**Kick-off: linear module for meter test benches**

A regional electricity utility is re-equipping its meter test halls by open tender. Each bench presses a contact head onto the meters, and the head needs a linear module: a straight, servo-driven axis, supplied without its motor. We plan 500 a year.

We are a milling and turning shop. The budget covers one dedicated tool, and one fitter builds each module with hand tools. Works cost must stay under €480.

**Performance**
- Stroke 300 mm, level; payload 20 kg; at least 900 mm/s.
- Thrust either way: 350 N at the servo's rated 1.27 N m and 1,080 N at its peak 3.82 N m, acting up to 60 mm above the payload face.
- Return to a position within ±0.05 mm.
- Without motor, at most 600 mm long, 95 mm wide, 70 mm high and 5 kg. The fitted motor must keep within the same width and height.

**What it meets**
- Servo, bought in another lot: 60 mm square flange, 50 mm pilot, four M4 on a 70 mm circle, 30 mm shaft, 3,000 rpm. Its clamp coupling is 30 mm across and 35 mm long. The motor lies over the same flat bed as the module.
- Bed: M6 screws come up through it in two rows 50 mm apart. Their places along the axis differ from bench to bench.
- Contact head: a foot 80 mm long, centred on four M5 screws on a 46 mm square. Existing heads need the foot no higher than 50 mm above the bed.
- Position sensors on M3 screws, set anywhere along either side.

**Use and upkeep**
- Clean indoor hall, 10 to 35 °C, behind an interlocked guard, two shifts a day.
- Greasing without dismantling.
- The utility's fitters replace wearing parts with hand tools, and must be able to buy them off the shelf from competing makers.

---

**The servo allows one lead**

At 3,000 rpm, or 50 turns a second, 900 mm/s needs at least 18 mm of travel a turn. Thrust sets the other limit: at 90% efficiency, 350 N from 1.27 N m allows 2π × 0.9 × 1,270 / 350 = 20.5 mm. I take 20 mm, which gives 1,000 mm/s, 359 N rated and 1,080 N at peak torque.

A belt moving 20 mm a turn would need a pulley of 6.4 mm pitch diameter. A usable pulley means a reducer, with its cost and backlash. A ball screw of 16 mm diameter and 20 mm lead runs straight off the motor. A rolled screw should hold ±0.05 mm, so the cost aim rules out a ground one.

**Motor in line, screw between the rails**

A motor folded alongside would need 85 + 60 = 145 mm of width against 95. In line, the length adds up to 538 mm: a 74 mm motor box, two 12 mm plates and a 440 mm base. Those 440 mm hold 311 mm of travel between buffers, the 100 mm carriage, the 10 mm nut flange, 15 mm of buffers and 4 mm of bearing retainer.

The motor must clear the bed, so the screw's axis stands 30 + 0.5 = 30.5 mm high. The foot of the contact head may stand only 50 mm high, and a standard nut flange, 40 mm across its flats, reaches 50.5 mm. A 92 mm carriage would let the foot overhang by 2 mm and hit the flange; at 100 mm, the carriage ends 2 mm past the foot. The upper flange screws sit 13.4 mm above the screw's axis, so a payload face at 45.5 mm would cut into their M5 threads and leave 0.9 mm over the nut seat. At 48.5 mm it leaves 2 mm over the threads and 3.9 mm over the seat. The nut sits in a keel under the carriage, which runs in a channel in the base. The channel's floor lies 2 mm below the flange.

**Four guide blocks for the overturning load**

Peak thrust acts up to 60 mm above a face that is itself 18 mm above the screw: 1,080 × 78 = 84.2 N m. With one block on each rail, each would carry 42 N m within 30 mm of steel. Two blocks on each rail, 46 mm apart, turn it into 84,200 / (2 × 46) = 915 N a block. The payload's weight adds about 50 N, and its 16 mm offset from the blocks' centre another 35 N. That makes 1,000 N against a dynamic rating of 2.55 kN.

The rails are miniature size 9, 65 mm apart, with an M3 screw every 20 mm. If one screw took a block's whole 915 N lift, its stress would be 915 / 5.03 = 182 MPa.

**Holding the screw at one end**

At the motor end, two 10 × 26 × 8 mm angular contact bearings stand face to face in the bearing wall. They touch ring to ring, so their ground preload is what they get. A lock nut and collar clamp the inner rings against the screw's shoulder; a retainer clamps the outer rings.

At the far end, one 6000 bearing is kept on its journal by a circlip, and its outer ring can slide in the end plate. A screw 30 K warmer than the base grows 454 × 11.5×10⁻⁶ × 30 = 0.16 mm, which two fixed ends would turn into bearing load.

Taken as simply supported, the screw may run to 9.7×10⁷ × 14.6 / 454² = 6,900 rpm before whirling matters. Its 8 mm drive end sees 16 × 3,820 / (π × 8³) = 38 MPa at peak torque.

Thrust acts above the screws that hold the wall to the base. About the wall's lower edge, each upper M3 is pulled with 1,080 × 29 / (2 × 22) = 0.7 kN. Tightened to 1.3 N m, it holds about 2.2 kN.

**Lining up screw and guides**

The near rail lies against a machined shoulder. The far one has 0.2 mm of room and is set parallel to it. Two 4 mm dowels in each end of the base place the bearing wall and end plate; each plate has one round hole and one slot, so the dowels' spacing cannot jam it.

The nut has 0.1 mm of room all round in its seat. Its four M5 flange screws go in last, when the screw stands in both bearings and holds the nut on its own axis. The small height errors of blocks and carriage then do not bend the screw.

**The one tool goes to the base**

The base needs a channel, two slots for bed nuts and two for sensor nuts, all 440 mm long. An extrusion die gives all five at once. The section is about 1,210 mm², so in aluminium 6063-T6 it weighs 1.4 kg. The same section in steel would weigh 4.2 kg, and screw, nut and rails alone would carry the module past 5 kg. The die leaves 0.8 mm of stock on the underside, rail seats and shoulders, and milling removes it along with the bar's bow.

At 500 a year and with no second tool, the motor box, bearing wall, end plate and carriage are milled from 6061-T6 and anodised. Retainer, collar and lock nut are C45 steel, because they clamp bearings over small faces. Rails with blocks, screw with nut, bearings, buffers and fasteners are bought.

**Reaching the coupling, sensors and grease**

The 30 mm motor shaft ends 3 mm short of the screw, so a 35 mm coupling grips 16 mm of each. Windows in the top and sides of the motor box reach its clamp screws.

Bed nuts roll into the lower slots from below and slide to each bench's holes. Sensor nuts slide in through the end plate. Each wing of the carriage has a pocket and an M3 hole for a sensor flag.

A grease nipple stands in the port on the nut flange's upper flat, 7 mm past the foot. A way drilled through the carriage would lose grease through the unsealed 0.1 mm gap round the nut; the port leads straight to the balls. The rails are open, so they are greased directly. The module has no cables or hoses; those of motor, sensors and head belong to the bench.

**Building it and taking it apart**

1. Dowels and rails go onto the base, and the blocks onto the rails.
2. The carriage passes over the screw onto the nut, and both are lowered onto the blocks.
3. The bearing wall, with its pair clamped in, slides over the journal. Collar, lock nut and motor box follow.
4. Support bearing, circlip and end plate close the far end. The flange screws come last.

The motor box comes off without disturbing the bearings. Two of its screws are reached over the carriage, two through the motor pilot.

**Against the brief**

- Stroke: met, 311 mm between buffers, leaving 5.5 mm at each end of the 300.
- Speed: met, 1,000 mm/s at 3,000 rpm.
- Thrust: missed at the peak, to be tested at the rated torque. At 90% efficiency the screw gives 359 N rated and 1,080 N peak, which leaves nothing at the peak for the drag of seals and bearings. A 16 mm lead would reach only 800 mm/s, so before release I ask the utility whether it accepts 359 N rated and 1,080 N peak, each less the measured drag.
- Payload and overturning: met, 1,000 N on the worst block against 2.55 kN.
- ±0.05 mm: to be tested; I expect about ±0.02 mm at a steady temperature. A screw 30 K warmer shifts the far end of the stroke by about 0.14 mm, so the drive must home again as it warms, on a sensor near the pressing position, whose own scatter must be tested too.
- Size: met, 538 × 85.5 × 62.5 mm. The outer block screws' heads stand 0.25 mm past each side of the 85 mm carriage. The 60 mm motor keeps within width and height.
- Mass: estimated at 4.2 kg, to be weighed.
- Servo, coupling, bed, foot of the contact head and sensors: met. The foot stands 48.5 mm high and clears the end plate by 20 mm at the far stop.
- Greasing in place: the rails are within reach. To be tested with the utility's heads is whether the grease gun gets down to the nipple beside the foot.
- Two shifts a day at 10 to 35 °C: to be tested. The life of guides, screw and bearings isn't shown; it must be worked out before release from the utility's strokes and loads a day and the makers' ratings.
- Building and replacement with hand tools: to be tested, as the far rail must be set parallel whenever it is fitted.
- Off-the-shelf wearing parts: met for bearings and guides, missed for the screw, whose ends are made to order. Its nut has a standard flange, and the seat takes any maker's 28 mm nut body up to 50 mm long. Before release I also ask the utility whether a stock screw with ends turned to drawing will do.
- Cost: not costed, so the €480 isn't shown; prices of bought parts and our shop hours must be added up before release. The rolled screw, the single die and the missing cover serve it.

Trade-offs, two of them still open:

- The open screw needs the clean hall and the guard. The plates have M4 holes for a cover.
- The buffers stop the carriage at homing speed. In a crash at 1 m/s the payload alone brings ½ × 20 × 1² = 10 J, which the drive's limits must prevent. The drive is the utility's, so this stays open until it confirms those limits.
- The grease nipple stands 6 mm above the payload face, so a head that overhangs its foot must clear it. Whether the existing heads do is open, and I ask for their outlines.
- The screw can be driven backward, so upright use would need a braked motor.

design.py (build123d, millimetres) builds the pieces and their assembly, and ends with product, the parts list, where each made piece names the folder of its shop programs. Its other words: bodies: what moves as one, the first standing still; joins: how the copies of a body hold; joints: a tree, each at 0 in the pose drawn; flexible: thin and springy; stops: copies that meet at the end of a range; couples: gears, screws, belts and cables; order: each copy with the way it comes from, and how far; show: about six seconds of the product at work; carries: the load of its use; yearly: how many are made in a year; spec: the ratings, loads, sizes and flows of such a product; tools: tool points with their payload; unit: two parts of one bought reducer or screw.

FILE: design.py
"""Open ball screw linear module: 85 wide, 300 nominal stroke, a bare axis for a 60 mm servo.
It has no cover, so it belongs behind the guard of the machine that it is built into."""

import math

from build123d import *


def both_sides(across, high):
    return [(-across / 2, high), (across / 2, high)]


def four_holes(first, second, centre=(0, 0)):
    return [(centre[0] + a * first / 2, centre[1] + b * second / 2) for a, b in ((-1, -1), (1, -1), (1, 1), (-1, 1))]


# Threads and fasteners, by thread diameter
PITCH = {1.4: 0.3, 3: 0.5, 4: 0.7, 5: 0.8, 6: 1, 10: 1}
CLEARANCE = {3: 3.4, 4: 4.5, 5: 5.5}
COUNTERBORE = {3: 6, 4: 7.5}
CAP_HEAD = {3: 5.5, 4: 7, 5: 8.5}  # ISO 4762
CAP_KEY = {3: 2.5, 4: 3, 5: 4}
SUNK_HEAD, SUNK_KEY = 6.72, 2  # ISO 10642 M3
RUN_OUT = 3  # pitches drilled beyond a blind thread
LEAD_IN = 0.5  # chamfer on seats and spigots
GUIDE_SCREW_L, WALL_SCREW_L, END_SCREW_L, M4_SCREW_L, TROUGH_SCREW_L, RETAINER_SCREW_L = 8, 20, 16, 14, 16, 10
DOWEL_D, DOWEL_OVER, DOWEL_L, DOWEL_OUT = 4, 0.01, 10, 4  # ISO 8734, m6
DOWEL_FIT, DOWEL_SLOT_L = 4.02, 5  # each plate has a hole for the base's near dowel and a slot for its far one
DOWEL_SLIP = 4.1  # a dowel only clocks the motor box, which the pilot centres
DOWEL_TIGHT_DEEP, DOWEL_SLIP_DEEP = DOWEL_L - DOWEL_OUT, DOWEL_OUT + 0.3  # pressed home, and shut in by the other piece
DOWEL_DRILL, DOWEL_RUN_OUT = 3.8, 1

# The axis: x from the base's motor end, z from its underside
WIDTH = 85
MOTOR_FLANGE, MOTOR_GAP = 60, 0.5  # the servo clears a flat bed under the base
AXIS_Z = MOTOR_FLANGE / 2 + MOTOR_GAP
BASE_L, BASE_H = 440, AXIS_Z - 4
CARRIAGE_X = 157

# Miniature profile rails, size 9, with long blocks
RAIL_SPAN, RAIL_PITCH = 65, 20
RAIL_W, RAIL_H, RAIL_CHAMFER = 9, 6.5, 0.3
TRACK_Z, TRACK_R, TRACK_DEEP = 4.1, 1.2, 0.8  # raceways
RAIL_HOLE, RAIL_SINK = 3.5, 3.5
RAIL_THREAD = 6.5
RAIL_FLOAT = 0.2  # room to set the second rail and its blocks
RAIL_GAP = 1  # at each end, so that the plates seat on the base and never on a rail
RAIL_L = BASE_L - 2 * RAIL_GAP
RAIL_YS = (-RAIL_SPAN / 2, RAIL_SPAN / 2)
RAIL_XS = [RAIL_PITCH * (i + 0.5) for i in range(BASE_L // RAIL_PITCH)]
RAIL_HOLES = [(x, y) for y in RAIL_YS for x in RAIL_XS]
BLOCK_L, BLOCK_W, BLOCK_H, BLOCK_GAP, BLOCK_PLAY = 29.9, 20, 10, 2, 0.05
BLOCK_PATTERN, BLOCK_THREAD = (16, 15), 3
BLOCK_PITCH = 46
BLOCKS = four_holes(BLOCK_PITCH, RAIL_SPAN)
BLOCK_HOLES = [hole for block in BLOCKS for hole in four_holes(*BLOCK_PATTERN, block)]
CAP_T, CAP_W, CAP_H = 4, 19.6, 7.7
SEAL_T, SEAL_W, SEAL_H = 1, 19, 7.3
SEAL_SCREW_D, SEAL_SCREW_HEAD, SEAL_SCREW_L = 1.4, 2.6, 7
SEAL_SCREWS = both_sides(14, 6)

# Base
CHANNEL_W = 50
CHANNEL_FLOOR, CHANNEL_SLOPE = AXIS_Z - 22, 11
RIB_W, RIB_H = 1.5, 1  # shoulders for the rails
RIB_Y = (RAIL_SPAN + RAIL_W) / 2
PROFILE_R, SEAT_STOCK = 0.4, 0.8  # the stock outlasts the extrusion's bow and tolerance
SIDE_SLOT_Z, SIDE_SLOT_OPEN = 14, 3.4
SIDE_SLOT_LIP, SIDE_SLOT_W, SIDE_SLOT_T = 1.5, 6.4, 3  # for DIN 562 M3 square nuts
FOOT_SLOT_SPAN = 50
FOOT_SLOT_OPEN, FOOT_SLOT_LIP, FOOT_SLOT_W, FOOT_SLOT_DEEP, FOOT_SLOT_BEVEL = 6.4, 3, 16.3, 9.2, 3.5  # profile slot 6, with room for its nut to roll in
SLOT_NUTS = [(x, y) for y in (-FOOT_SLOT_SPAN / 2, FOOT_SLOT_SPAN / 2) for x in range(40, BASE_L, 120)]
SLOT_NUT_L, SLOT_NUT_W, SLOT_NUT_T, SLOT_NUT_EDGE = 17, 10.6, 5, 1.5  # M6, with a round back
SLOT_NUT_NECK, SLOT_NUT_RIB, SLOT_NUT_END, SLOT_NUT_BALL = 5.9, 0.9, 6, 3
SLOT_NUT_PRESS = 0.04  # its sprung ball presses on the slot's floor
CORNER_HOLES = four_holes(78, 19, (0, SIDE_SLOT_Z))
CORNER_THREAD = 9.5
BASE_DOWELS = both_sides(RAIL_SPAN, SIDE_SLOT_Z)  # in both ends; they keep the bearings in line with the rails

# Bearings: a matched 7000 pair at the motor end, clamped ring to ring at its ground preload; a 6000 at the far end
JOURNAL_D, BEARING_D, BEARING_W = 10, 26, 8
INNER_RING_D, SHIELD_BORE, OUTER_RING_BORE, SHIELD_SINK = 15, 15.6, 22, 0.5

# Bearing wall and end plate
FOOT_RELIEF = 1.5  # plates and motor box stay off the mounting face
PLATE_T, PLATE_H = 12, FOOT_RELIEF + 58
END_SINK_D, END_SINK, END_SINK_MOUTH = 6.5, 3.3, 4  # the end plate's counterbores open to its edges
COVER_HOLE_SPAN = 74
COVER_THREAD = 8
BOSS_D, BOSS_PLAY = 34, 0.04  # pilot for the motor box
SHOULDER_BORE, SHOULDER_T = 17, 3
NOTCH_W = 6.5  # its round ends centre a square nut and lead it into the side slot, clear of the slot's floor

# Motor box
BOX_L, BOX_H = 74, FOOT_RELIEF + 61
BOX_FACE_T, BOX_BACK_T, BOX_FRAME_T = 14, 9, 13
BOX_FLOOR_W, BOX_FLOOR_H = 50, FOOT_RELIEF + 19
WINDOW_L, WINDOW_W, WINDOW_R = BOX_L - BOX_FACE_T - BOX_BACK_T, 60, 5.5
WINDOW_X = -BOX_BACK_T - WINDOW_L / 2
BOX_CHAMFER = 1
MOTOR_PILOT, MOTOR_PCD = 50, 70  # 60 mm servo flange
MOTOR_HOLES = four_holes(MOTOR_PCD / math.sqrt(2), MOTOR_PCD / math.sqrt(2), (0, AXIS_Z))
ADAPTER_HOLES = four_holes(52, 30, (0, AXIS_Z))
MOTOR_THREAD = 9
KEY_HOLE = 3.8  # a hexagon key reaches the corner screws through these
BOX_SCREW_Z = AXIS_Z + 23
BOX_SCREWS = both_sides(59, BOX_SCREW_Z)  # from the wall into the box, reached over the carriage
TROUGH_SCREWS = both_sides(20, AXIS_Z - 18.5)  # from the box into the wall, reached through the motor pilot
BOX_DOWEL = (0, BOX_SCREW_Z)
BOX_THREAD, TROUGH_THREAD, M4_SINK = 7.5, 8.5, 4.4
BOX_RUN_OUT = 2  # pitches

# Fixed end
SEAT_DEEP = PLATE_T + BOX_BACK_T - SHOULDER_T
SHOULDER_X = -SEAT_DEEP + 2 * BEARING_W  # where the screw meets the inner rings
RETAINER_W, RETAINER_T, RETAINER_R = 38, 3.5, 6
RETAINER_GAP = 0.5  # more than the stack can fall short, so the spigot always clamps the outer rings
SPIGOT_D, SPIGOT_L, SPIGOT_RECESS = BEARING_D - 0.2, RETAINER_GAP - SHOULDER_X, 1
RETAINER_PATTERN, RETAINER_THREAD = (26, 26), 7.5
COLLAR_D, COLLAR_L = 14.5, 3.5
LOCK_NUT_D, LOCK_NUT_FLATS, LOCK_NUT_L = 19, 16, 8
LOCK_NUT_X = -SEAT_DEEP - COLLAR_L - LOCK_NUT_L
SET_SCREW_L = (LOCK_NUT_FLATS - JOURNAL_D) / 2
SET_KEY, SET_SOCKET = 1.5, 1.2
TIP_D, TIP_OUT, TIP_IN = 1.4, 0.7, 0.8  # brass, to spare the journal's thread

# Ball screw 16 x 20, right hand
SCREW_D, LEAD = 16, 20
GROOVE_START = -3
GROOVE_R, GROOVE_DEEP = 1.4, 0.7
SCREW_L = BASE_L - SHOULDER_X
JOURNAL_L, JOURNAL_THREAD = 31, 12.5
DRIVE_D = 8  # h7, for a clamp coupling
DRIVE_L = 20
TAIL_L = 11
CLIP_GROOVE_D, CLIP_GROOVE_W, CLIP_T = 9.6, 1.1, 1  # DIN 471
CLIP_BACK, CLIP_LUG, CLIP_LUG_W, CLIP_GAP, CLIP_EYE = 1.8, 3.3, 3, 2.4, 1.5
NUT_D, NUT_L = 28, 48
NUT_BORE, WIPER_D, WIPER_BORE, WIPER_T = 16.4, 20, 16.1, 2.5
GREASE_PORT = 2.5  # from the flange's upper flat to the balls
FLANGE_D, FLANGE_T, FLANGE_FLATS, FLANGE_PCD = 48, 10, 40, 38  # DIN 69051
FLANGE_HOLES = four_holes(FLANGE_PCD / math.sqrt(2), FLANGE_PCD / math.sqrt(2))
SPARE_HOLES = both_sides(FLANGE_PCD, 0)  # the flange has six holes; these two lie too near the keel's sides
FLANGE_THREAD, FLANGE_SCREW_L = 11.5, 20

# Carriage: heights from the screw's axis
CARRIAGE_L, CARRIAGE_TOP = 100, 18  # the nut's flange stands higher than the payload face, so it lies beyond the payload's 80 mm foot
CARRIAGE_SEAT = BASE_H + BLOCK_H - AXIS_Z
TABLE_W, TABLE_STEP, WING_CHAMFER = 58, 4, 3
KEEL_W = RAIL_SPAN - BLOCK_W
KEEL_DEEP, KEEL_CHAMFER = 18, 6
NUT_FLOAT = 0.1  # the screw centres the nut before its flange is clamped, whatever the blocks' height
NUT_SEAT_D, NUT_SEAT_DEEP, NUT_LEAD_IN, SCREW_WAY = NUT_D + 2 * NUT_FLOAT, NUT_L + 2, 0.3, 18
BLOCK_SINK = 6.5
TOOL_PITCH, TOOL_X = 46, 8
TOOL_HOLES = four_holes(TOOL_PITCH, TOOL_PITCH, (TOOL_X, 0))
TOOL_THREAD = 7  # M5, blind, so that no payload screw reaches the blocks
TOOL_RUN_OUT = 1.5  # pitches, to a flat floor
FLAG_X, FLAG_SPAN = -TOOL_X, 74
FLAG_HOLES = [(FLAG_X, side * FLAG_SPAN / 2) for side in (-1, 1)]  # M3, between the blocks
FLAG_SEAT_W, FLAG_SEAT_L, FLAG_SEAT_DEEP, FLAG_SEAT_R = 10, 9, 1.5, 2.5  # a pocket in each wing keeps a sensor flag square
CARRIAGE_HOLES = [(x - TOOL_X, y) for x, y in BLOCK_HOLES]

# The nut's grease point: a funnel nipple after DIN 3405, in the upper flat of its flange
NIPPLE_D, NIPPLE_STUD, NIPPLE_FLATS, NIPPLE_HEAD = 6, 5, 7, 4
NIPPLE_BORE, NIPPLE_MOUTH, NIPPLE_FUNNEL, NIPPLE_THREAD = 2, 1.6, 4, 6

# Buffers and travel
BUFFER_D, BUFFER_R = 8, 1  # they take the thrust at homing speed; at full speed the drive's limits stop the carriage
BUFFER_L, END_BUFFER_L = 7, 8  # the end buffers outreach the heads of the flange screws
BUFFER_STUD, BUFFER_THREAD = 6, 7.5  # M3
CARRIAGE_BUFFERS = both_sides(30, 0)
END_BUFFERS = [(0, AXIS_Z - 17), (0, AXIS_Z + 17)]  # they land on whole metal between the flange's holes
FLANGE_X = CARRIAGE_X + CARRIAGE_L / 2
TRAVEL = (RETAINER_GAP + RETAINER_T + BUFFER_L + CARRIAGE_L / 2 - CARRIAGE_X, BASE_L - END_BUFFER_L - FLANGE_T - FLANGE_X)
STROKE = 300
OVERRUN = (TRAVEL[1] - TRAVEL[0] - STROKE) / 2
PAYLOAD_KG, THRUST, INPUT_TORQUE = 20, 350, 1270  # kg, N and N mm, with a 400 W servo
PEAK_THRUST, PEAK_TORQUE = 1080, 3820

UP = (Align.CENTER, Align.CENTER, Align.MIN)
DOWN = (Align.CENTER, Align.CENTER, Align.MAX)


def far_face(x):
    """The plane across the axis that looks away from the motor."""
    return Plane.YZ.offset(x)


def motor_face(x):
    """The plane across the axis that looks toward the motor."""
    return Plane((x, 0, 0), x_dir=(0, -1, 0), z_dir=(-1, 0, 0))


def drilled(d, deep):
    Cylinder(d / 2, deep, align=DOWN, mode=Mode.SUBTRACT)


def tapped(size, deep, run_out=RUN_OUT):
    drilled(size, deep)
    drilled(size - PITCH[size], deep + run_out * PITCH[size])


def reamed(d, deep):
    drilled(d, deep)
    drilled(DOWEL_DRILL, deep + DOWEL_RUN_OUT)


def bored(d, deep, lead_in=LEAD_IN):
    drilled(d, deep)
    Cone(d / 2, d / 2 + lead_in, lead_in, align=DOWN, mode=Mode.SUBTRACT)


def hex_socket(z, key, deep):
    with BuildSketch(Plane.XY.offset(z)) as socket:
        RegularPolygon(key / 2, 6, major_radius=False)
    extrude(socket.sketch, -deep, mode=Mode.SUBTRACT)


def base_section():
    """The extrusion, with stock on the underside, the rail seats and their shoulders."""
    side, channel = WIDTH / 2, CHANNEL_W / 2
    with BuildSketch() as section:
        with BuildLine():
            Polyline((0, -SEAT_STOCK), (side, -SEAT_STOCK), (side, BASE_H), (RIB_Y + RIB_W, BASE_H), (RIB_Y + RIB_W, BASE_H + RIB_H), (RIB_Y - SEAT_STOCK, BASE_H + RIB_H),
                     (RIB_Y - SEAT_STOCK - RIB_H, BASE_H + SEAT_STOCK), (channel, BASE_H + SEAT_STOCK), (channel, CHANNEL_FLOOR + CHANNEL_SLOPE),
                     (channel - CHANNEL_SLOPE, CHANNEL_FLOOR), (0, CHANNEL_FLOOR), close=True)
        make_face()
        with Locations((side, SIDE_SLOT_Z)):
            Rectangle(2 * SIDE_SLOT_LIP, SIDE_SLOT_OPEN, mode=Mode.SUBTRACT)
        with Locations((side - SIDE_SLOT_LIP - SIDE_SLOT_T / 2, SIDE_SLOT_Z)):
            Rectangle(SIDE_SLOT_T, SIDE_SLOT_W, mode=Mode.SUBTRACT)
        flank = [(FOOT_SLOT_OPEN / 2, -SEAT_STOCK), (FOOT_SLOT_OPEN / 2, FOOT_SLOT_LIP), (FOOT_SLOT_W / 2, FOOT_SLOT_LIP),
                 (FOOT_SLOT_W / 2, FOOT_SLOT_DEEP - FOOT_SLOT_BEVEL), (FOOT_SLOT_W / 2 - FOOT_SLOT_BEVEL, FOOT_SLOT_DEEP)]
        with Locations((FOOT_SLOT_SPAN / 2, 0)):
            Polygon(*flank, *[(-y, z) for y, z in reversed(flank)], align=None, mode=Mode.SUBTRACT)
        mirror(about=Plane.YZ)
        fillet([v for v in section.vertices() if abs(v.X) > 1], PROFILE_R)
    return section.sketch


def make_base():
    with BuildPart() as base:
        extrude(Plane.YZ * base_section(), BASE_L, dir=(1, 0, 0))
        split(bisect_by=Plane.XY)  # mounting face
        with Locations((BASE_L / 2, RAIL_FLOAT / 2, BASE_H)):  # rail seats
            Box(BASE_L, 2 * RIB_Y + RAIL_FLOAT, RIB_H, align=UP, mode=Mode.SUBTRACT)
        with Locations(Plane.XY.offset(BASE_H)), Locations(*RAIL_HOLES):
            tapped(3, RAIL_THREAD)
        with Locations(motor_face(0), far_face(BASE_L)):
            with Locations(*CORNER_HOLES):
                tapped(3, CORNER_THREAD)
            with Locations(*BASE_DOWELS):
                reamed(DOWEL_D, DOWEL_TIGHT_DEEP)  # H7
    return base.part


def end_blank(x):
    """What bearing wall and end plate share, with its middle at x and the face that meets the base at 0."""
    hole, slot = BASE_DOWELS
    with BuildPart() as plate:
        with Locations((x, 0, FOOT_RELIEF)):
            Box(PLATE_T, WIDTH, PLATE_H - FOOT_RELIEF, align=UP)
        with Locations(far_face(x + PLATE_T / 2)), Locations(*CORNER_HOLES):
            drilled(CLEARANCE[3], PLATE_T)
        with Locations(Plane((0, *hole), z_dir=(-x, 0, 0))):
            reamed(DOWEL_FIT, DOWEL_SLIP_DEEP)
        with BuildSketch(Plane.YZ), Locations(slot):
            SlotOverall(DOWEL_SLOT_L, DOWEL_FIT)
        extrude(amount=DOWEL_SLIP_DEEP, both=True, mode=Mode.SUBTRACT)
        with Locations(*[(x, y, z) for y, z in both_sides(COVER_HOLE_SPAN, PLATE_H)]):
            tapped(4, COVER_THREAD)
    return plate.part


def make_bearing_wall():
    with BuildPart() as wall:
        add(end_blank(-PLATE_T / 2))
        with Locations(motor_face(-PLATE_T)), Locations((0, AXIS_Z)):
            Cylinder((BOSS_D - BOSS_PLAY) / 2, BOX_BACK_T, align=UP)
        chamfer(wall.edges().sort_by(Axis.X)[0], LEAD_IN)
        with Locations(motor_face(-PLATE_T)):
            with Locations(BOX_DOWEL):
                reamed(DOWEL_D, DOWEL_TIGHT_DEEP)
            with Locations(*TROUGH_SCREWS):
                tapped(4, TROUGH_THREAD, BOX_RUN_OUT)
        with Locations(far_face(0)):
            with Locations((0, AXIS_Z)):
                bored(BEARING_D, SEAT_DEEP)
                drilled(SHOULDER_BORE, PLATE_T + BOX_BACK_T)
            with Locations(*four_holes(*RETAINER_PATTERN, (0, AXIS_Z))):
                tapped(3, RETAINER_THREAD)
            with Locations(*BOX_SCREWS):
                drilled(CLEARANCE[4], PLATE_T)
                drilled(COUNTERBORE[4], M4_SINK)
    return wall.part


def make_end_plate():
    with BuildPart() as plate:
        add(end_blank(PLATE_T / 2))
        with BuildSketch(Plane.YZ):  # the side slots run on through the plate
            with Locations(*both_sides(WIDTH - 2 * SIDE_SLOT_LIP - SIDE_SLOT_T, SIDE_SLOT_Z)):
                SlotOverall(NOTCH_W, SIDE_SLOT_T, rotation=90)
            with Locations(*both_sides(WIDTH, SIDE_SLOT_Z)):
                Rectangle(2 * SIDE_SLOT_LIP + SIDE_SLOT_T, SIDE_SLOT_OPEN)
        extrude(amount=PLATE_T, mode=Mode.SUBTRACT)
        with Locations(motor_face(0), far_face(PLATE_T)), Locations((0, AXIS_Z)):
            bored(BEARING_D, PLATE_T)
        with Locations(motor_face(0)), Locations(*END_BUFFERS):
            tapped(3, BUFFER_THREAD)
        with BuildSketch(far_face(PLATE_T)):  # the screw heads lie sunk; the thin rims beside them are cut away
            with Locations(*CORNER_HOLES):
                Circle(END_SINK_D / 2)
            lower, upper = CORNER_HOLES[1:3]
            with Locations(upper):
                Rectangle(END_SINK_D, END_SINK_MOUTH, align=(Align.MIN, Align.CENTER))
            with Locations(lower), Locations((-END_SINK_MOUTH / 2, END_SINK_MOUTH / 2)):
                Rectangle(END_SINK_D, END_SINK_D, align=(Align.MIN, Align.MAX))
            mirror(about=Plane.YZ)
        extrude(amount=-END_SINK, mode=Mode.SUBTRACT)
    return plate.part


def make_motor_box():
    with BuildPart() as box:
        with Locations((-BOX_L / 2, 0, FOOT_RELIEF)):
            Box(BOX_L, WIDTH, BOX_H - FOOT_RELIEF, align=UP)
        chamfer(box.edges().filter_by(Axis.Z).group_by(Axis.X)[0], BOX_CHAMFER)
        with BuildSketch(Plane.XZ.offset(BOX_FLOOR_W / 2), Plane.XZ.offset(-WIDTH / 2)) as sides:  # side windows
            Rectangle(BOX_L - BOX_FACE_T, BOX_H - BOX_FRAME_T, align=(Align.MAX, Align.MIN))
            fillet(sides.vertices().group_by(Axis.X)[0].sort_by(Axis.Y)[-1], WINDOW_R)
        extrude(amount=(WIDTH - BOX_FLOOR_W) / 2, mode=Mode.SUBTRACT)
        with BuildSketch(Plane.XY.offset(BOX_FLOOR_H)):  # top window
            with Locations((WINDOW_X, 0)):
                RectangleRounded(WINDOW_L, WINDOW_W, WINDOW_R)
        extrude(amount=BOX_H, mode=Mode.SUBTRACT)
        with Locations(motor_face(-BOX_L)):
            with Locations((0, AXIS_Z)):  # the pilot runs on through the floor, as room for the coupling
                bored(MOTOR_PILOT, BOX_L - BOX_BACK_T)
            with Locations(*MOTOR_HOLES, *ADAPTER_HOLES):
                tapped(4, MOTOR_THREAD)
            with Locations(*CORNER_HOLES):
                drilled(KEY_HOLE, BOX_FACE_T)
        with Locations(far_face(0)):
            with Locations((0, AXIS_Z)):
                bored(BOSS_D, BOX_BACK_T)
            with Locations(*BOX_SCREWS):
                tapped(4, BOX_THREAD, BOX_RUN_OUT)
            with Locations(*TROUGH_SCREWS):
                drilled(CLEARANCE[4], BOX_BACK_T)
            with Locations(BOX_DOWEL):
                reamed(DOWEL_SLIP, DOWEL_SLIP_DEEP)
    return box.part


def make_carriage():
    side, keel, wing = WIDTH / 2, KEEL_W / 2, CARRIAGE_TOP - TABLE_STEP
    with BuildPart() as carriage:
        with BuildSketch(Plane.YZ):
            with BuildLine():
                Polyline((0, -KEEL_DEEP), (keel - KEEL_CHAMFER, -KEEL_DEEP), (keel, KEEL_CHAMFER - KEEL_DEEP), (keel, CARRIAGE_SEAT),
                         (side, CARRIAGE_SEAT), (side, wing - WING_CHAMFER), (side - WING_CHAMFER, wing), (TABLE_W / 2 + TABLE_STEP, wing),
                         (TABLE_W / 2, CARRIAGE_TOP), (0, CARRIAGE_TOP), close=True)
            make_face()
            mirror(about=Plane.YZ)
            with Locations((keel, CARRIAGE_SEAT)):  # only the near blocks lie against the keel
                Rectangle(2 * RAIL_FLOAT, CARRIAGE_SEAT + KEEL_DEEP, align=(Align.CENTER, Align.MAX), mode=Mode.SUBTRACT)
        extrude(amount=CARRIAGE_L / 2, both=True)
        with BuildSketch(Plane.XY.offset(wing)), Locations((FLAG_X, -side), (FLAG_X, side)):
            RectangleRounded(FLAG_SEAT_W, 2 * FLAG_SEAT_L, FLAG_SEAT_R)
        extrude(amount=-FLAG_SEAT_DEEP, mode=Mode.SUBTRACT)
        with Locations(Plane.XY.offset(CARRIAGE_TOP)):
            with Locations(*CARRIAGE_HOLES):
                drilled(CLEARANCE[3], CARRIAGE_TOP - CARRIAGE_SEAT)
                drilled(COUNTERBORE[3], BLOCK_SINK)
            with Locations(*TOOL_HOLES):
                tapped(5, TOOL_THREAD, TOOL_RUN_OUT)
            with Locations(*FLAG_HOLES):
                drilled(3, CARRIAGE_TOP - CARRIAGE_SEAT)
        with Locations(far_face(CARRIAGE_L / 2)):
            bored(NUT_SEAT_D, NUT_SEAT_DEEP, NUT_LEAD_IN)
            drilled(SCREW_WAY, CARRIAGE_L)
            with Locations(*FLANGE_HOLES):
                tapped(5, FLANGE_THREAD)
        with Locations(motor_face(-CARRIAGE_L / 2)), Locations(*CARRIAGE_BUFFERS):
            tapped(3, BUFFER_THREAD)
    return carriage.part


def make_retainer():
    with BuildPart() as retainer:
        with BuildSketch():
            RectangleRounded(RETAINER_W, RETAINER_W, RETAINER_R)
        extrude(amount=RETAINER_T)
        Cylinder(SPIGOT_D / 2, SPIGOT_L, align=DOWN)
        chamfer(retainer.edges().sort_by(Axis.Z)[0], LEAD_IN)
        Hole(SHOULDER_BORE / 2)
        with Locations((0, 0, -SPIGOT_L)):  # the spigot bears on the outer ring only
            Cylinder(OUTER_RING_BORE / 2, SPIGOT_RECESS, align=UP, mode=Mode.SUBTRACT)
        with Locations(Plane.XY.offset(RETAINER_T)), Locations(*four_holes(*RETAINER_PATTERN)):
            CounterSinkHole(CLEARANCE[3] / 2, SUNK_HEAD / 2, counter_sink_angle=90)
    return retainer.part


def ring(outside, bore, length):
    with BuildPart() as part:
        Cylinder(outside / 2, length, align=UP)
        Hole(bore / 2)
    return part.part


def make_collar():
    return ring(COLLAR_D, JOURNAL_D, COLLAR_L)


def make_lock_nut():
    with BuildPart() as nut:
        Cylinder(LOCK_NUT_D / 2, LOCK_NUT_L, align=UP)
        chamfer(nut.edges().filter_by(GeomType.CIRCLE), LEAD_IN)
        Box(LOCK_NUT_FLATS, LOCK_NUT_FLATS, LOCK_NUT_L, align=UP, mode=Mode.INTERSECT)
        Hole(JOURNAL_D / 2)  # M10 x 1
        with Locations(Plane((0, LOCK_NUT_FLATS / 2, LOCK_NUT_L / 2), z_dir=(0, 1, 0))):
            drilled(3, LOCK_NUT_FLATS / 2)  # M3
    return nut.part


# Bought pieces


def rail_section(play=0.0):
    with BuildSketch(Plane.YZ) as section:
        Rectangle(RAIL_W + 2 * play, RAIL_H + play, align=(Align.CENTER, Align.MIN))
        chamfer(section.vertices(), RAIL_CHAMFER)
        with Locations(*both_sides(RAIL_W + 2 * (TRACK_R - TRACK_DEEP), TRACK_Z)):
            Circle(TRACK_R - play, mode=Mode.SUBTRACT)
    return section.sketch


def make_rail():
    with BuildPart() as rail:
        extrude(rail_section(), RAIL_L, dir=(1, 0, 0))
        with Locations(*[(x - RAIL_GAP, 0, RAIL_H) for x in RAIL_XS]):
            CounterBoreHole(RAIL_HOLE / 2, COUNTERBORE[3] / 2, RAIL_SINK)
    return rail.part


def saddle(length, width, height):
    """A slice of a guide block, astride the rail."""
    with BuildPart() as part:
        with Locations((0, 0, BLOCK_GAP)):
            Box(length, width, height, align=UP)
        chamfer(part.edges().filter_by(Axis.X), RAIL_CHAMFER)
        extrude(rail_section(BLOCK_PLAY), length, both=True, mode=Mode.SUBTRACT)
    return part.part


def make_guide_block():
    with BuildPart() as block:
        add(saddle(BLOCK_L, BLOCK_W, BLOCK_H - BLOCK_GAP))
        with Locations(Plane.XY.offset(BLOCK_H)), Locations(*four_holes(*BLOCK_PATTERN)):
            drilled(3, BLOCK_THREAD)
        with Locations(motor_face(-BLOCK_L / 2), far_face(BLOCK_L / 2)), Locations(*SEAL_SCREWS):
            drilled(SEAL_SCREW_D, SEAL_SCREW_L - CAP_T)
    return block.part


def make_return_cap():
    with BuildPart() as cap:
        add(saddle(CAP_T, CAP_W, CAP_H))
        with Locations(Plane.YZ), Locations(*SEAL_SCREWS):
            Hole(SEAL_SCREW_D / 2)
    return cap.part


def make_end_seal():
    with BuildPart() as seal:
        add(saddle(SEAL_T, SEAL_W, SEAL_H))
        with Locations(far_face(SEAL_T / 2)), Locations(*SEAL_SCREWS):
            CounterSinkHole(SEAL_SCREW_D / 2, SEAL_SCREW_HEAD / 2, counter_sink_angle=90)
    return seal.part


def sunk_screw(d, length, head, key):
    with BuildPart() as screw:
        Cylinder(d / 2, length, align=DOWN)
        chamfer(screw.edges().sort_by(Axis.Z)[0], 0.1 * d)
        Cone(d / 2, head / 2, (head - d) / 2, align=DOWN)
        hex_socket(0, key, 0.6 * key)
    return screw.part


def make_seal_screw():
    return sunk_screw(SEAL_SCREW_D, SEAL_SCREW_L, SEAL_SCREW_HEAD, 0.9)


def make_retainer_screw():
    return sunk_screw(3, RETAINER_SCREW_L, SUNK_HEAD, SUNK_KEY)


def make_cap_screw(d, length):
    with BuildPart() as screw:
        Cylinder(d / 2, length, align=DOWN)
        Cylinder(CAP_HEAD[d] / 2, d, align=UP)
        rims = screw.edges().filter_by(GeomType.CIRCLE).sort_by(Axis.Z)
        chamfer([rims[0], rims[-1]], 0.1 * d)
        hex_socket(d, CAP_KEY[d], 0.55 * d)
    return screw.part


def make_set_screw():
    with BuildPart() as screw:
        with Locations((0, 0, TIP_OUT)):
            Cylinder(3 / 2, SET_SCREW_L - TIP_OUT, align=UP)
            chamfer(screw.edges().filter_by(GeomType.CIRCLE), 0.3)
            Cylinder(TIP_D / 2, TIP_IN, align=UP, mode=Mode.SUBTRACT)
        hex_socket(SET_SCREW_L, SET_KEY, SET_SOCKET)
    return screw.part


def make_set_screw_tip():
    with BuildPart() as tip:
        Cylinder(TIP_D / 2, TIP_OUT + TIP_IN, align=UP)
    return tip.part


def make_ball_screw():
    track = SCREW_D / 2 + GROOVE_R - GROOVE_DEEP
    with BuildPart() as turn:  # one turn of the ball track
        with BuildLine():
            Helix(LEAD, LEAD, track)
        with BuildSketch(Plane.XZ):
            with Locations((track, 0)):
                Circle(GROOVE_R)
        sweep(is_frenet=True)
    with BuildPart() as screw:
        Cylinder(SCREW_D / 2, SCREW_L, align=UP)
        chamfer(screw.edges().filter_by(GeomType.CIRCLE), 1)
        for start in range(GROOVE_START, int(SCREW_L), LEAD):
            add(Pos(0, 0, start) * turn.part, mode=Mode.SUBTRACT, clean=False)
        Cylinder(JOURNAL_D / 2, JOURNAL_L, align=DOWN)
        chamfer(screw.edges().sort_by(Axis.Z)[0], LEAD_IN)
        Cylinder(DRIVE_D / 2, JOURNAL_L + DRIVE_L, align=DOWN)
        with Locations((0, 0, SCREW_L)):
            Cylinder(JOURNAL_D / 2, TAIL_L, align=UP)
        ends = screw.edges().filter_by(GeomType.CIRCLE).sort_by(Axis.Z)
        chamfer([ends[0], ends[-1]], LEAD_IN)
        with Locations((0, 0, SCREW_L + BEARING_W)):
            add(ring(SCREW_D, CLIP_GROOVE_D, CLIP_GROOVE_W), mode=Mode.SUBTRACT)
    return screw.part


def make_ball_nut():
    with BuildPart() as nut:
        with BuildSketch():
            Circle(FLANGE_D / 2)
            Rectangle(FLANGE_D, FLANGE_FLATS, mode=Mode.INTERSECT)
        extrude(amount=FLANGE_T)
        Cylinder(NUT_D / 2, NUT_L, align=DOWN)
        chamfer(nut.edges().sort_by(Axis.Z)[0], LEAD_IN)
        Hole(NUT_BORE / 2)
        with Locations((0, 0, FLANGE_T), (0, 0, -NUT_L)):
            Cylinder(WIPER_D / 2, 2 * WIPER_T, mode=Mode.SUBTRACT)
        with Locations(Plane.XY.offset(FLANGE_T)), Locations(*FLANGE_HOLES, *SPARE_HOLES):
            drilled(CLEARANCE[5], FLANGE_T)
        with Locations(Plane((0, FLANGE_FLATS / 2, FLANGE_T / 2), z_dir=(0, 1, 0))):
            drilled(NIPPLE_D, NIPPLE_THREAD)  # M6
            drilled(GREASE_PORT, FLANGE_FLATS / 2)
    return nut.part


def make_grease_nipple():
    sink = (NIPPLE_FUNNEL - NIPPLE_MOUTH) / 2
    with BuildPart() as nipple:
        with BuildSketch():
            RegularPolygon(NIPPLE_FLATS / 2, 6, major_radius=False)
        extrude(amount=NIPPLE_HEAD)
        Cylinder(NIPPLE_D / 2, NIPPLE_STUD, align=DOWN)
        chamfer(nipple.edges().sort_by(Axis.Z)[0], 0.4)
        drilled(NIPPLE_BORE, NIPPLE_STUD)
        with Locations((0, 0, NIPPLE_HEAD)):  # a sprung ball shuts the funnel's floor
            Cone(NIPPLE_MOUTH / 2, NIPPLE_FUNNEL / 2, sink, align=DOWN, mode=Mode.SUBTRACT)
    return nipple.part


def make_nut_wiper():
    return ring(WIPER_D, WIPER_BORE, WIPER_T)


def make_inner_ring():
    return ring(INNER_RING_D, JOURNAL_D, BEARING_W)


def make_outer_ring():
    with BuildPart() as outer:
        Cylinder(BEARING_D / 2, BEARING_W, align=UP)
        chamfer(outer.edges().filter_by(GeomType.CIRCLE), 0.3)
        Hole(SHIELD_BORE / 2)
        with Locations((0, 0, 0), (0, 0, BEARING_W)):
            Cylinder(OUTER_RING_BORE / 2, 2 * SHIELD_SINK, mode=Mode.SUBTRACT)
    return outer.part


def make_circlip():
    inner, across = CLIP_GROOVE_D / 2, CLIP_GAP + CLIP_LUG_W
    with BuildPart() as clip:
        with BuildSketch() as flat:
            with Locations((0, 0.2 * CLIP_BACK)):
                Circle(inner + 0.8 * CLIP_BACK)
            with Locations(*both_sides(across, -0.6 * inner)):
                Rectangle(CLIP_LUG_W, inner + CLIP_LUG, align=(Align.CENTER, Align.MAX))
            Circle(inner + CLIP_LUG, mode=Mode.INTERSECT)
            Circle(inner, mode=Mode.SUBTRACT)
            Rectangle(CLIP_GAP, inner + 2 * CLIP_LUG, align=(Align.CENTER, Align.MAX), mode=Mode.SUBTRACT)
            fillet(flat.vertices(), 0.15 * CLIP_BACK)
            with Locations(*both_sides(across, -math.sqrt((inner + CLIP_LUG - CLIP_EYE) ** 2 - across**2 / 4))):
                Circle(CLIP_EYE / 2, mode=Mode.SUBTRACT)
        extrude(amount=CLIP_T)
    return clip.part


def make_buffer(length=BUFFER_L):
    with BuildPart() as buffer:
        Cylinder(BUFFER_D / 2, length, align=UP)
        fillet(buffer.edges().sort_by(Axis.Z)[-1], BUFFER_R)
        Cylinder(3 / 2, BUFFER_STUD, align=DOWN)
        chamfer(buffer.edges().sort_by(Axis.Z)[0], 0.3)
    return buffer.part


def make_end_buffer():
    return make_buffer(END_BUFFER_L)


def make_dowel():
    with BuildPart() as dowel:
        Cylinder((DOWEL_D + DOWEL_OVER) / 2, DOWEL_L, align=UP)
        chamfer(dowel.edges().filter_by(GeomType.CIRCLE), 0.3)
    return dowel.part


def make_slot_nut():
    left, right = both_sides(SLOT_NUT_W, -SLOT_NUT_EDGE)
    with BuildPart() as nut:
        with BuildSketch(Plane.YZ.offset(-SLOT_NUT_END)):
            with BuildLine():
                Polyline(left, *both_sides(SLOT_NUT_W, 0), right)
                ThreePointArc(right, (0, -SLOT_NUT_T), left)
            make_face()
            Rectangle(SLOT_NUT_NECK, 2 * SLOT_NUT_RIB)
        extrude(amount=SLOT_NUT_L)
        with Locations((SLOT_NUT_L - SLOT_NUT_END - 0.7 * SLOT_NUT_BALL, 0, FOOT_SLOT_LIP - FOOT_SLOT_DEEP - SLOT_NUT_PRESS + SLOT_NUT_BALL / 2)):
            Sphere(SLOT_NUT_BALL / 2)
        Hole(6 / 2)
    return nut.part


def on(plane, point=(0, AXIS_Z)):
    return plane.location * Location(point)

if __name__ == "__main__":
    rail, block, cap, seal, seal_screw = make_rail(), make_guide_block(), make_return_cap(), make_end_seal(), make_seal_screw()
    inner_ring, outer_ring, buffer, slot_nut = make_inner_ring(), make_outer_ring(), make_buffer(), make_slot_nut()
    guide_screw, wall_screw, end_screw = (make_cap_screw(3, length) for length in (GUIDE_SCREW_L, WALL_SCREW_L, END_SCREW_L))
    m4_screw, trough_screw = (make_cap_screw(4, length) for length in (M4_SCREW_L, TROUGH_SCREW_L))
    flange_screw = make_cap_screw(5, FLANGE_SCREW_L)
    retainer_screw, wiper, end_buffer, dowel = make_retainer_screw(), make_nut_wiper(), make_end_buffer(), make_dowel()
    blocks = [Location((CARRIAGE_X - TOOL_X + x, y, BASE_H)) for x, y in BLOCKS]
    block_ends = [place * Rot(0, 0, angle) * Pos(BLOCK_L / 2, 0, 0) for place in blocks for angle in (0, 180)]
    lock = Location((LOCK_NUT_X + LOCK_NUT_L / 2, 0, AXIS_Z + JOURNAL_D / 2))
    assembly = Compound(children=[
        Location((0, 0, 0)) * make_base(),  # Base-1
        Location((0, 0, 0)) * make_bearing_wall(),  # Bearing wall-1
        Location((-PLATE_T, 0, 0)) * make_motor_box(),  # Motor box-1
        Location((BASE_L, 0, 0)) * make_end_plate(),  # End plate-1
        Location((CARRIAGE_X, 0, AXIS_Z)) * make_carriage(),  # Carriage-1
        on(far_face(RETAINER_GAP)) * make_retainer(),  # Retainer-1
        on(motor_face(-SEAT_DEEP)) * make_collar(),  # Collar-1
        on(far_face(LOCK_NUT_X)) * make_lock_nut(),  # Lock nut-1
        lock * make_set_screw(),  # Set screw-1
        lock * make_set_screw_tip(),  # Set screw tip-1
        on(far_face(SHOULDER_X)) * make_ball_screw(),  # Ball screw-1
        on(far_face(FLANGE_X)) * make_ball_nut(),  # Ball nut-1
        Location((FLANGE_X + FLANGE_T / 2, 0, AXIS_Z + FLANGE_FLATS / 2)) * make_grease_nipple(),  # Grease nipple-1
        *[on(face) * wiper for face in (far_face(FLANGE_X - NUT_L), motor_face(FLANGE_X + FLANGE_T))],  # Nut wiper
        *[on(far_face(x)) * inner_ring for x in (-SEAT_DEEP, SHOULDER_X - BEARING_W)],  # Fixed bearing inner ring
        *[on(far_face(x)) * outer_ring for x in (-SEAT_DEEP, SHOULDER_X - BEARING_W)],  # Fixed bearing outer ring
        on(far_face(BASE_L)) * inner_ring,  # Support bearing inner ring-1
        on(far_face(BASE_L)) * outer_ring,  # Support bearing outer ring-1
        on(far_face(BASE_L + BEARING_W)) * make_circlip(),  # Circlip-1
        *[Location((RAIL_GAP, y, BASE_H)) * rail for y in RAIL_YS],  # Rail
        *[place * block for place in blocks],  # Guide block
        *[end * Pos(CAP_T / 2, 0, 0) * cap for end in block_ends],  # Return cap
        *[end * Pos(CAP_T + SEAL_T / 2, 0, 0) * seal for end in block_ends],  # End seal
        *[end * on(far_face(CAP_T + SEAL_T), hole) * seal_screw for end in block_ends for hole in SEAL_SCREWS],  # Seal screw
        *[on(motor_face(CARRIAGE_X - CARRIAGE_L / 2), (y, AXIS_Z + z)) * buffer for y, z in CARRIAGE_BUFFERS],  # Buffer
        *[on(motor_face(BASE_L), hole) * end_buffer for hole in END_BUFFERS],  # End buffer
        *[on(end.offset(-DOWEL_TIGHT_DEEP), hole) * dowel for end in (motor_face(0), far_face(BASE_L)) for hole in BASE_DOWELS],  # Base dowel
        on(motor_face(DOWEL_TIGHT_DEEP - PLATE_T), BOX_DOWEL) * dowel,  # Dowel-1
        *[Location((x, y, BASE_H + RAIL_H - RAIL_SINK)) * guide_screw for x, y in RAIL_HOLES],  # Rail screw
        *[Location((CARRIAGE_X + x, y, AXIS_Z + CARRIAGE_TOP - BLOCK_SINK)) * guide_screw for x, y in CARRIAGE_HOLES],  # Block screw
        *[on(motor_face(-PLATE_T), hole) * wall_screw for hole in CORNER_HOLES],  # Wall screw
        *[on(far_face(BASE_L + PLATE_T - END_SINK), hole) * end_screw for hole in CORNER_HOLES],  # End screw
        *[on(far_face(-M4_SINK), hole) * m4_screw for hole in BOX_SCREWS],  # Box screw
        *[on(motor_face(-PLATE_T - BOX_BACK_T), hole) * trough_screw for hole in TROUGH_SCREWS],  # Trough screw
        *[on(far_face(FLANGE_X + FLANGE_T), (y, AXIS_Z + z)) * flange_screw for y, z in FLANGE_HOLES],  # Flange screw
        *[on(far_face(RETAINER_GAP + RETAINER_T), hole) * retainer_screw for hole in four_holes(*RETAINER_PATTERN, (0, AXIS_Z))],  # Retainer screw
        *[Location((x, y, FOOT_SLOT_LIP), (180, 0, 0)) * slot_nut for x, y in SLOT_NUTS],  # Slot nut
    ])


def copies(name, last, first=1):
    return [f"{name}-{i}" for i in range(first, last + 1)]


def thread(male, d, start, end):
    return {"male": male, "d": d, "pitch": PITCH[d], "from": start, "to": end}


def whole_block(n):
    return [f"Guide block-{n}", *copies("Return cap", 2 * n, 2 * n - 1), *copies("End seal", 2 * n, 2 * n - 1), *copies("Seal screw", 4 * n, 4 * n - 3)]


def put(names, way, travel):
    return {"put": names, "from": way, "travel": travel}


def bought_buffer(length, grams):
    return {"bought": f"polyurethane buffer {BUFFER_D} x {length} with steel stud M3 x {BUFFER_STUD}", "material": "polyurethane", "finish": "#a4a4a4 plastic", "grams": grams,
            "threads": [thread(True, 3, [0, 0, 0], [0, 0, -BUFFER_STUD])]}


ABOVE, MOTOR_END, FAR_END = [0, 0, 1], [-1, 0, 0], [1, 0, 0]
BLACK, SATIN = "black anodised", "#c9cdd2 satin steel"
GUIDE = f"profile rail and two carriages miniature 9, long, {RAIL_L} long, 2.55 kN"
BALL_SCREW = f"ball screw and nut {SCREW_D} x {LEAD}, thread {SCREW_L:g} long, flange DIN 69051, ends to order"
SET_SCREW = f"short set screw M3 x {SET_SCREW_L:g} with brass tip"
FIXED_BEARING = "angular contact ball bearing 7000, 10 x 26 x 8, sealed, of a pair matched face to face"
DOWEL = {"bought": f"hardened dowel pin {DOWEL_D} m6 x {DOWEL_L}, steel, ISO 8734", "material": "hardened steel, 60 HRC", "finish": "ground steel", "grams": 1}

# The module has no electric part: motor, coupling, drive and sensors are the user's.
product = {
    "name": "Open ball screw linear module, 85 wide, 300 stroke, bare axis",
    "yearly": 500,
    "pieces": {
        "Base": {"folder": "base", "material": "aluminium 6063-T6", "finish": BLACK},
        "Bearing wall": {"folder": "bearing_wall", "material": "aluminium 6061-T6", "finish": BLACK},
        "Motor box": {"folder": "motor_box", "material": "aluminium 6061-T6", "finish": BLACK},
        "End plate": {"folder": "end_plate", "material": "aluminium 6061-T6", "finish": BLACK},
        "Carriage": {"folder": "carriage", "material": "aluminium 6061-T6", "finish": BLACK},
        "Retainer": {"folder": "retainer", "material": "steel C45", "finish": "blackened steel"},
        "Collar": {"folder": "collar", "material": "steel C45", "finish": "blackened steel"},
        "Lock nut": {"folder": "lock_nut", "material": "steel C45", "finish": "nickel"},
        "Ball screw": {"bought": BALL_SCREW, "material": "bearing steel", "finish": SATIN, "grams": 715,
                       "threads": [thread(True, JOURNAL_D, [0, 0, -JOURNAL_L], [0, 0, JOURNAL_THREAD - JOURNAL_L])]},
        "Ball nut": {"bought": BALL_SCREW, "material": "bearing steel", "finish": "steel", "grams": 246,
                     "threads": [thread(False, NIPPLE_D, [0, FLANGE_FLATS / 2, FLANGE_T / 2], [0, FLANGE_FLATS / 2 - NIPPLE_THREAD, FLANGE_T / 2])]},
        "Nut wiper": {"bought": BALL_SCREW, "material": "rubber NBR", "finish": "black rubber", "grams": 0.3},
        "Rail": {"bought": GUIDE, "material": "bearing steel", "finish": SATIN, "grams": 167},
        "Guide block": {"bought": GUIDE, "material": "bearing steel", "finish": SATIN, "grams": 24,
                        "threads": [thread(False, 3, [x, y, BLOCK_H], [x, y, BLOCK_H - BLOCK_THREAD]) for x, y in four_holes(*BLOCK_PATTERN)]
                        + [thread(False, SEAL_SCREW_D, [end * BLOCK_L / 2, y, z], [end * (BLOCK_L / 2 + CAP_T - SEAL_SCREW_L), y, z]) for end in (-1, 1) for y, z in SEAL_SCREWS]},
        "Return cap": {"bought": GUIDE, "material": "acetal (POM)", "finish": "#0a8a44 plastic", "grams": 0.6},
        "End seal": {"bought": GUIDE, "material": "rubber NBR", "finish": "#8a2a1c rubber", "grams": 0.2},
        "Seal screw": {"bought": GUIDE, "material": "steel", "finish": "blackened steel", "grams": 0.1,
                       "threads": [thread(True, SEAL_SCREW_D, [0, 0, -SEAL_T], [0, 0, -SEAL_SCREW_L])]},
        "Fixed bearing inner ring": {"bought": FIXED_BEARING, "material": "bearing steel", "finish": "ground steel", "grams": 6},
        "Fixed bearing outer ring": {"bought": FIXED_BEARING, "material": "bearing steel", "finish": "ground steel", "grams": 13},
        "Support bearing inner ring": {"bought": "BEARING 6000", "finish": SATIN},
        "Support bearing outer ring": {"bought": "BEARING 6000", "finish": SATIN},
        "Grease nipple": {"bought": f"funnel grease nipple M{NIPPLE_D}, hexagon {NIPPLE_FLATS}, after DIN 3405", "material": "zinc steel", "finish": "zinc steel", "grams": 2.2,
                          "threads": [thread(True, NIPPLE_D, [0, 0, 0], [0, 0, -NIPPLE_STUD])]},
        "Circlip": {"bought": "shaft circlip DIN 471 10 x 1, groove 9.6 x 1.1", "material": "spring steel", "finish": "blackened spring steel", "grams": 0.4, "flexible": True},
        "Buffer": bought_buffer(BUFFER_L, 1),
        "End buffer": bought_buffer(END_BUFFER_L, 1.1),
        "Dowel": DOWEL,
        "Base dowel": DOWEL,
        "Slot nut": {"bought": "T-slot nut for profile, slot 6, M6, roll-in with round back and ball, steel", "material": "mild steel", "finish": "zinc steel", "grams": 5.2,
                     "threads": [thread(False, 6, [0, 0, SLOT_NUT_RIB], [0, 0, -SLOT_NUT_T])]},
        # Screws and buffer studs go in with removable thread locker, which is not listed as a join
        "Rail screw": {"bought": f"ISO4762 M3x{GUIDE_SCREW_L}", "finish": "stainless steel"},
        "Block screw": {"bought": f"ISO4762 M3x{GUIDE_SCREW_L}", "finish": "blackened steel"},
        "Wall screw": {"bought": f"ISO4762 M3x{WALL_SCREW_L}", "finish": "blackened steel"},
        "End screw": {"bought": f"ISO4762 M3x{END_SCREW_L}", "finish": "blackened steel"},
        "Box screw": {"bought": f"ISO4762 M4x{M4_SCREW_L}", "finish": "blackened steel"},
        "Trough screw": {"bought": f"ISO4762 M4x{TROUGH_SCREW_L}", "finish": "blackened steel"},
        "Flange screw": {"bought": f"ISO4762 M5x{FLANGE_SCREW_L}", "finish": "blackened steel"},
        "Retainer screw": {"bought": f"ISO10642 M3x{RETAINER_SCREW_L}", "finish": "blackened steel"},
        "Set screw": {"bought": SET_SCREW, "material": "steel, 45H", "finish": "blackened steel", "grams": 0.1,
                      "threads": [thread(True, 3, [0, 0, TIP_OUT], [0, 0, SET_SCREW_L])]},
        "Set screw tip": {"bought": SET_SCREW, "material": "brass", "finish": "brass", "grams": 0.02},
    },
    "bodies": {
        "frame": ["Base-1"],
        "screw": ["Ball screw-1", "Lock nut-1", "Set screw-1", "Set screw tip-1", "Collar-1", "Circlip-1", "Support bearing inner ring-1", *copies("Fixed bearing inner ring", 2)],
        "carriage": ["Carriage-1", "Ball nut-1", "Grease nipple-1", *copies("Nut wiper", 2), *copies("Buffer", 2), *copies("Flange screw", 4), *copies("Block screw", 16),
                     *[name for n in range(1, 5) for name in whole_block(n)]],
    },
    # m6 in H7 is a transition fit; two blind holes keep each pin in
    "joins": [["Dowel-1", "Bearing wall-1", "press"], *[[pin, "Base-1", "press"] for pin in copies("Base dowel", 4)]],
    "joints": [
        {"name": "travel", "type": "slide", "on": "frame", "moves": "carriage", "at": [CARRIAGE_X - TOOL_X, RAIL_YS[0], BASE_H + RAIL_H / 2], "axis": [1, 0, 0], "range": TRAVEL},
        {"name": "spindle", "type": "hinge", "on": "frame", "moves": "screw", "at": [SHOULDER_X - BEARING_W, 0, AXIS_Z], "axis": [1, 0, 0]},
    ],
    "couples": [{"follows": "spindle", "drive": "travel", "ratio": -360 / LEAD, "between": ["Ball screw-1", "Ball nut-1"], "unit": True}],
    "stops": [
        {"joint": "travel", "at": TRAVEL[0], "between": ["Buffer-1", "Retainer-1"]},
        {"joint": "travel", "at": TRAVEL[1], "between": ["Ball nut-1", "End buffer-1"]},
    ],
    "tools": [{"on": "Carriage-1", "at": [CARRIAGE_X + TOOL_X, 0, AXIS_Z + CARRIAGE_TOP], "payload_kg": PAYLOAD_KG}],
    "carries": [{"on": ["Carriage-1"], "newtons": 10 * PAYLOAD_KG}],
    "order": [
        {"put": ["Base-1"]},
        *[put([f"Slot nut-{n}", f"Slot nut-{n + 4}"], FAR_END, BASE_L) for n in range(1, 5)],  # spares roll in from below
        put(copies("Base dowel", 2), MOTOR_END, 15),
        put(copies("Base dowel", 4, 3), FAR_END, 15),
        put(["Rail-1"], ABOVE, 20),
        put(copies("Rail screw", len(RAIL_XS)), ABOVE, 20),
        put(["Rail-2"], ABOVE, 20),
        put(copies("Rail screw", len(RAIL_HOLES), len(RAIL_XS) + 1), ABOVE, 20),
        *[put(whole_block(n), MOTOR_END, 210) for n in (2, 3, 1, 4)],
        {"group": "slide", "steps": [
            {"put": ["Ball screw-1", "Ball nut-1", *copies("Nut wiper", 2)]},
            put(["Carriage-1"], MOTOR_END, 270),
            put(["Grease nipple-1"], ABOVE, 15),
            put(copies("Buffer", 2), MOTOR_END, 15),
        ]},
        put(["@slide"], ABOVE, 50),
        put(copies("Block screw", 16), ABOVE, 20),
        {"group": "fixed end", "steps": [
            {"put": ["Bearing wall-1"]},
            put(["Fixed bearing inner ring-1", "Fixed bearing outer ring-1"], FAR_END, 30),
            put(["Fixed bearing inner ring-2", "Fixed bearing outer ring-2"], FAR_END, 30),
            put(["Retainer-1"], FAR_END, 15),
            put(copies("Retainer screw", 4), FAR_END, 20),  # crosswise, to 0.6 N m
            put(["Dowel-1"], MOTOR_END, 20),
        ]},
        put(["@fixed end"], MOTOR_END, 70),
        put(copies("Wall screw", 4), MOTOR_END, 25),  # class 12.9, to 1.3 N m: 2.2 kN each, three times the pull of the peak thrust
        put(["Collar-1"], MOTOR_END, 80),
        put(["Lock nut-1"], MOTOR_END, 80),
        put(["Set screw-1", "Set screw tip-1"], ABOVE, 35),
        put(["Motor box-1"], MOTOR_END, 50),
        put(copies("Trough screw", 2), MOTOR_END, 90),
        put(copies("Box screw", 2), FAR_END, 30),
        put(["Support bearing inner ring-1", "Support bearing outer ring-1"], FAR_END, 20),
        put(["Circlip-1"], FAR_END, 10),
        {"group": "far end", "steps": [{"put": ["End plate-1"]}, put(copies("End buffer", 2), MOTOR_END, 15)]},
        put(["@far end"], FAR_END, 30),
        put(copies("End screw", 4), FAR_END, 25),
        put(copies("Flange screw", 4), FAR_END, 25),  # the screw now stands in both bearings and holds the nut on its own axis
    ],
    "show": [
        {"move": {"travel": TRAVEL[1] - OVERRUN}, "seconds": 2},
        {"move": {"travel": TRAVEL[0] + OVERRUN}, "seconds": 3},
        {"move": {"travel": 0}, "seconds": 1},
    ],
    "spec": {
        "size": [BOX_L + BASE_L + 2 * PLATE_T, WIDTH, BOX_H],
        "grams": 4200,
        "mates": [["Motor box-1", f"PCD {MOTOR_PCD}"], ["Carriage-1", f"holes {TOOL_PITCH}"]],
        "work": [{"drive": "spindle", "by": "motor", "out": "travel", "travel": STROKE, "newtons": THRUST, "rated": INPUT_TORQUE}],  # the user's motor
        "loads": [{"on": "Carriage-1", "newtons": PEAK_THRUST, "way": way} for way in (MOTOR_END, FAR_END)] + [{"joint": "spindle", "newton_metres": PEAK_TORQUE / 1000}],
    },
}
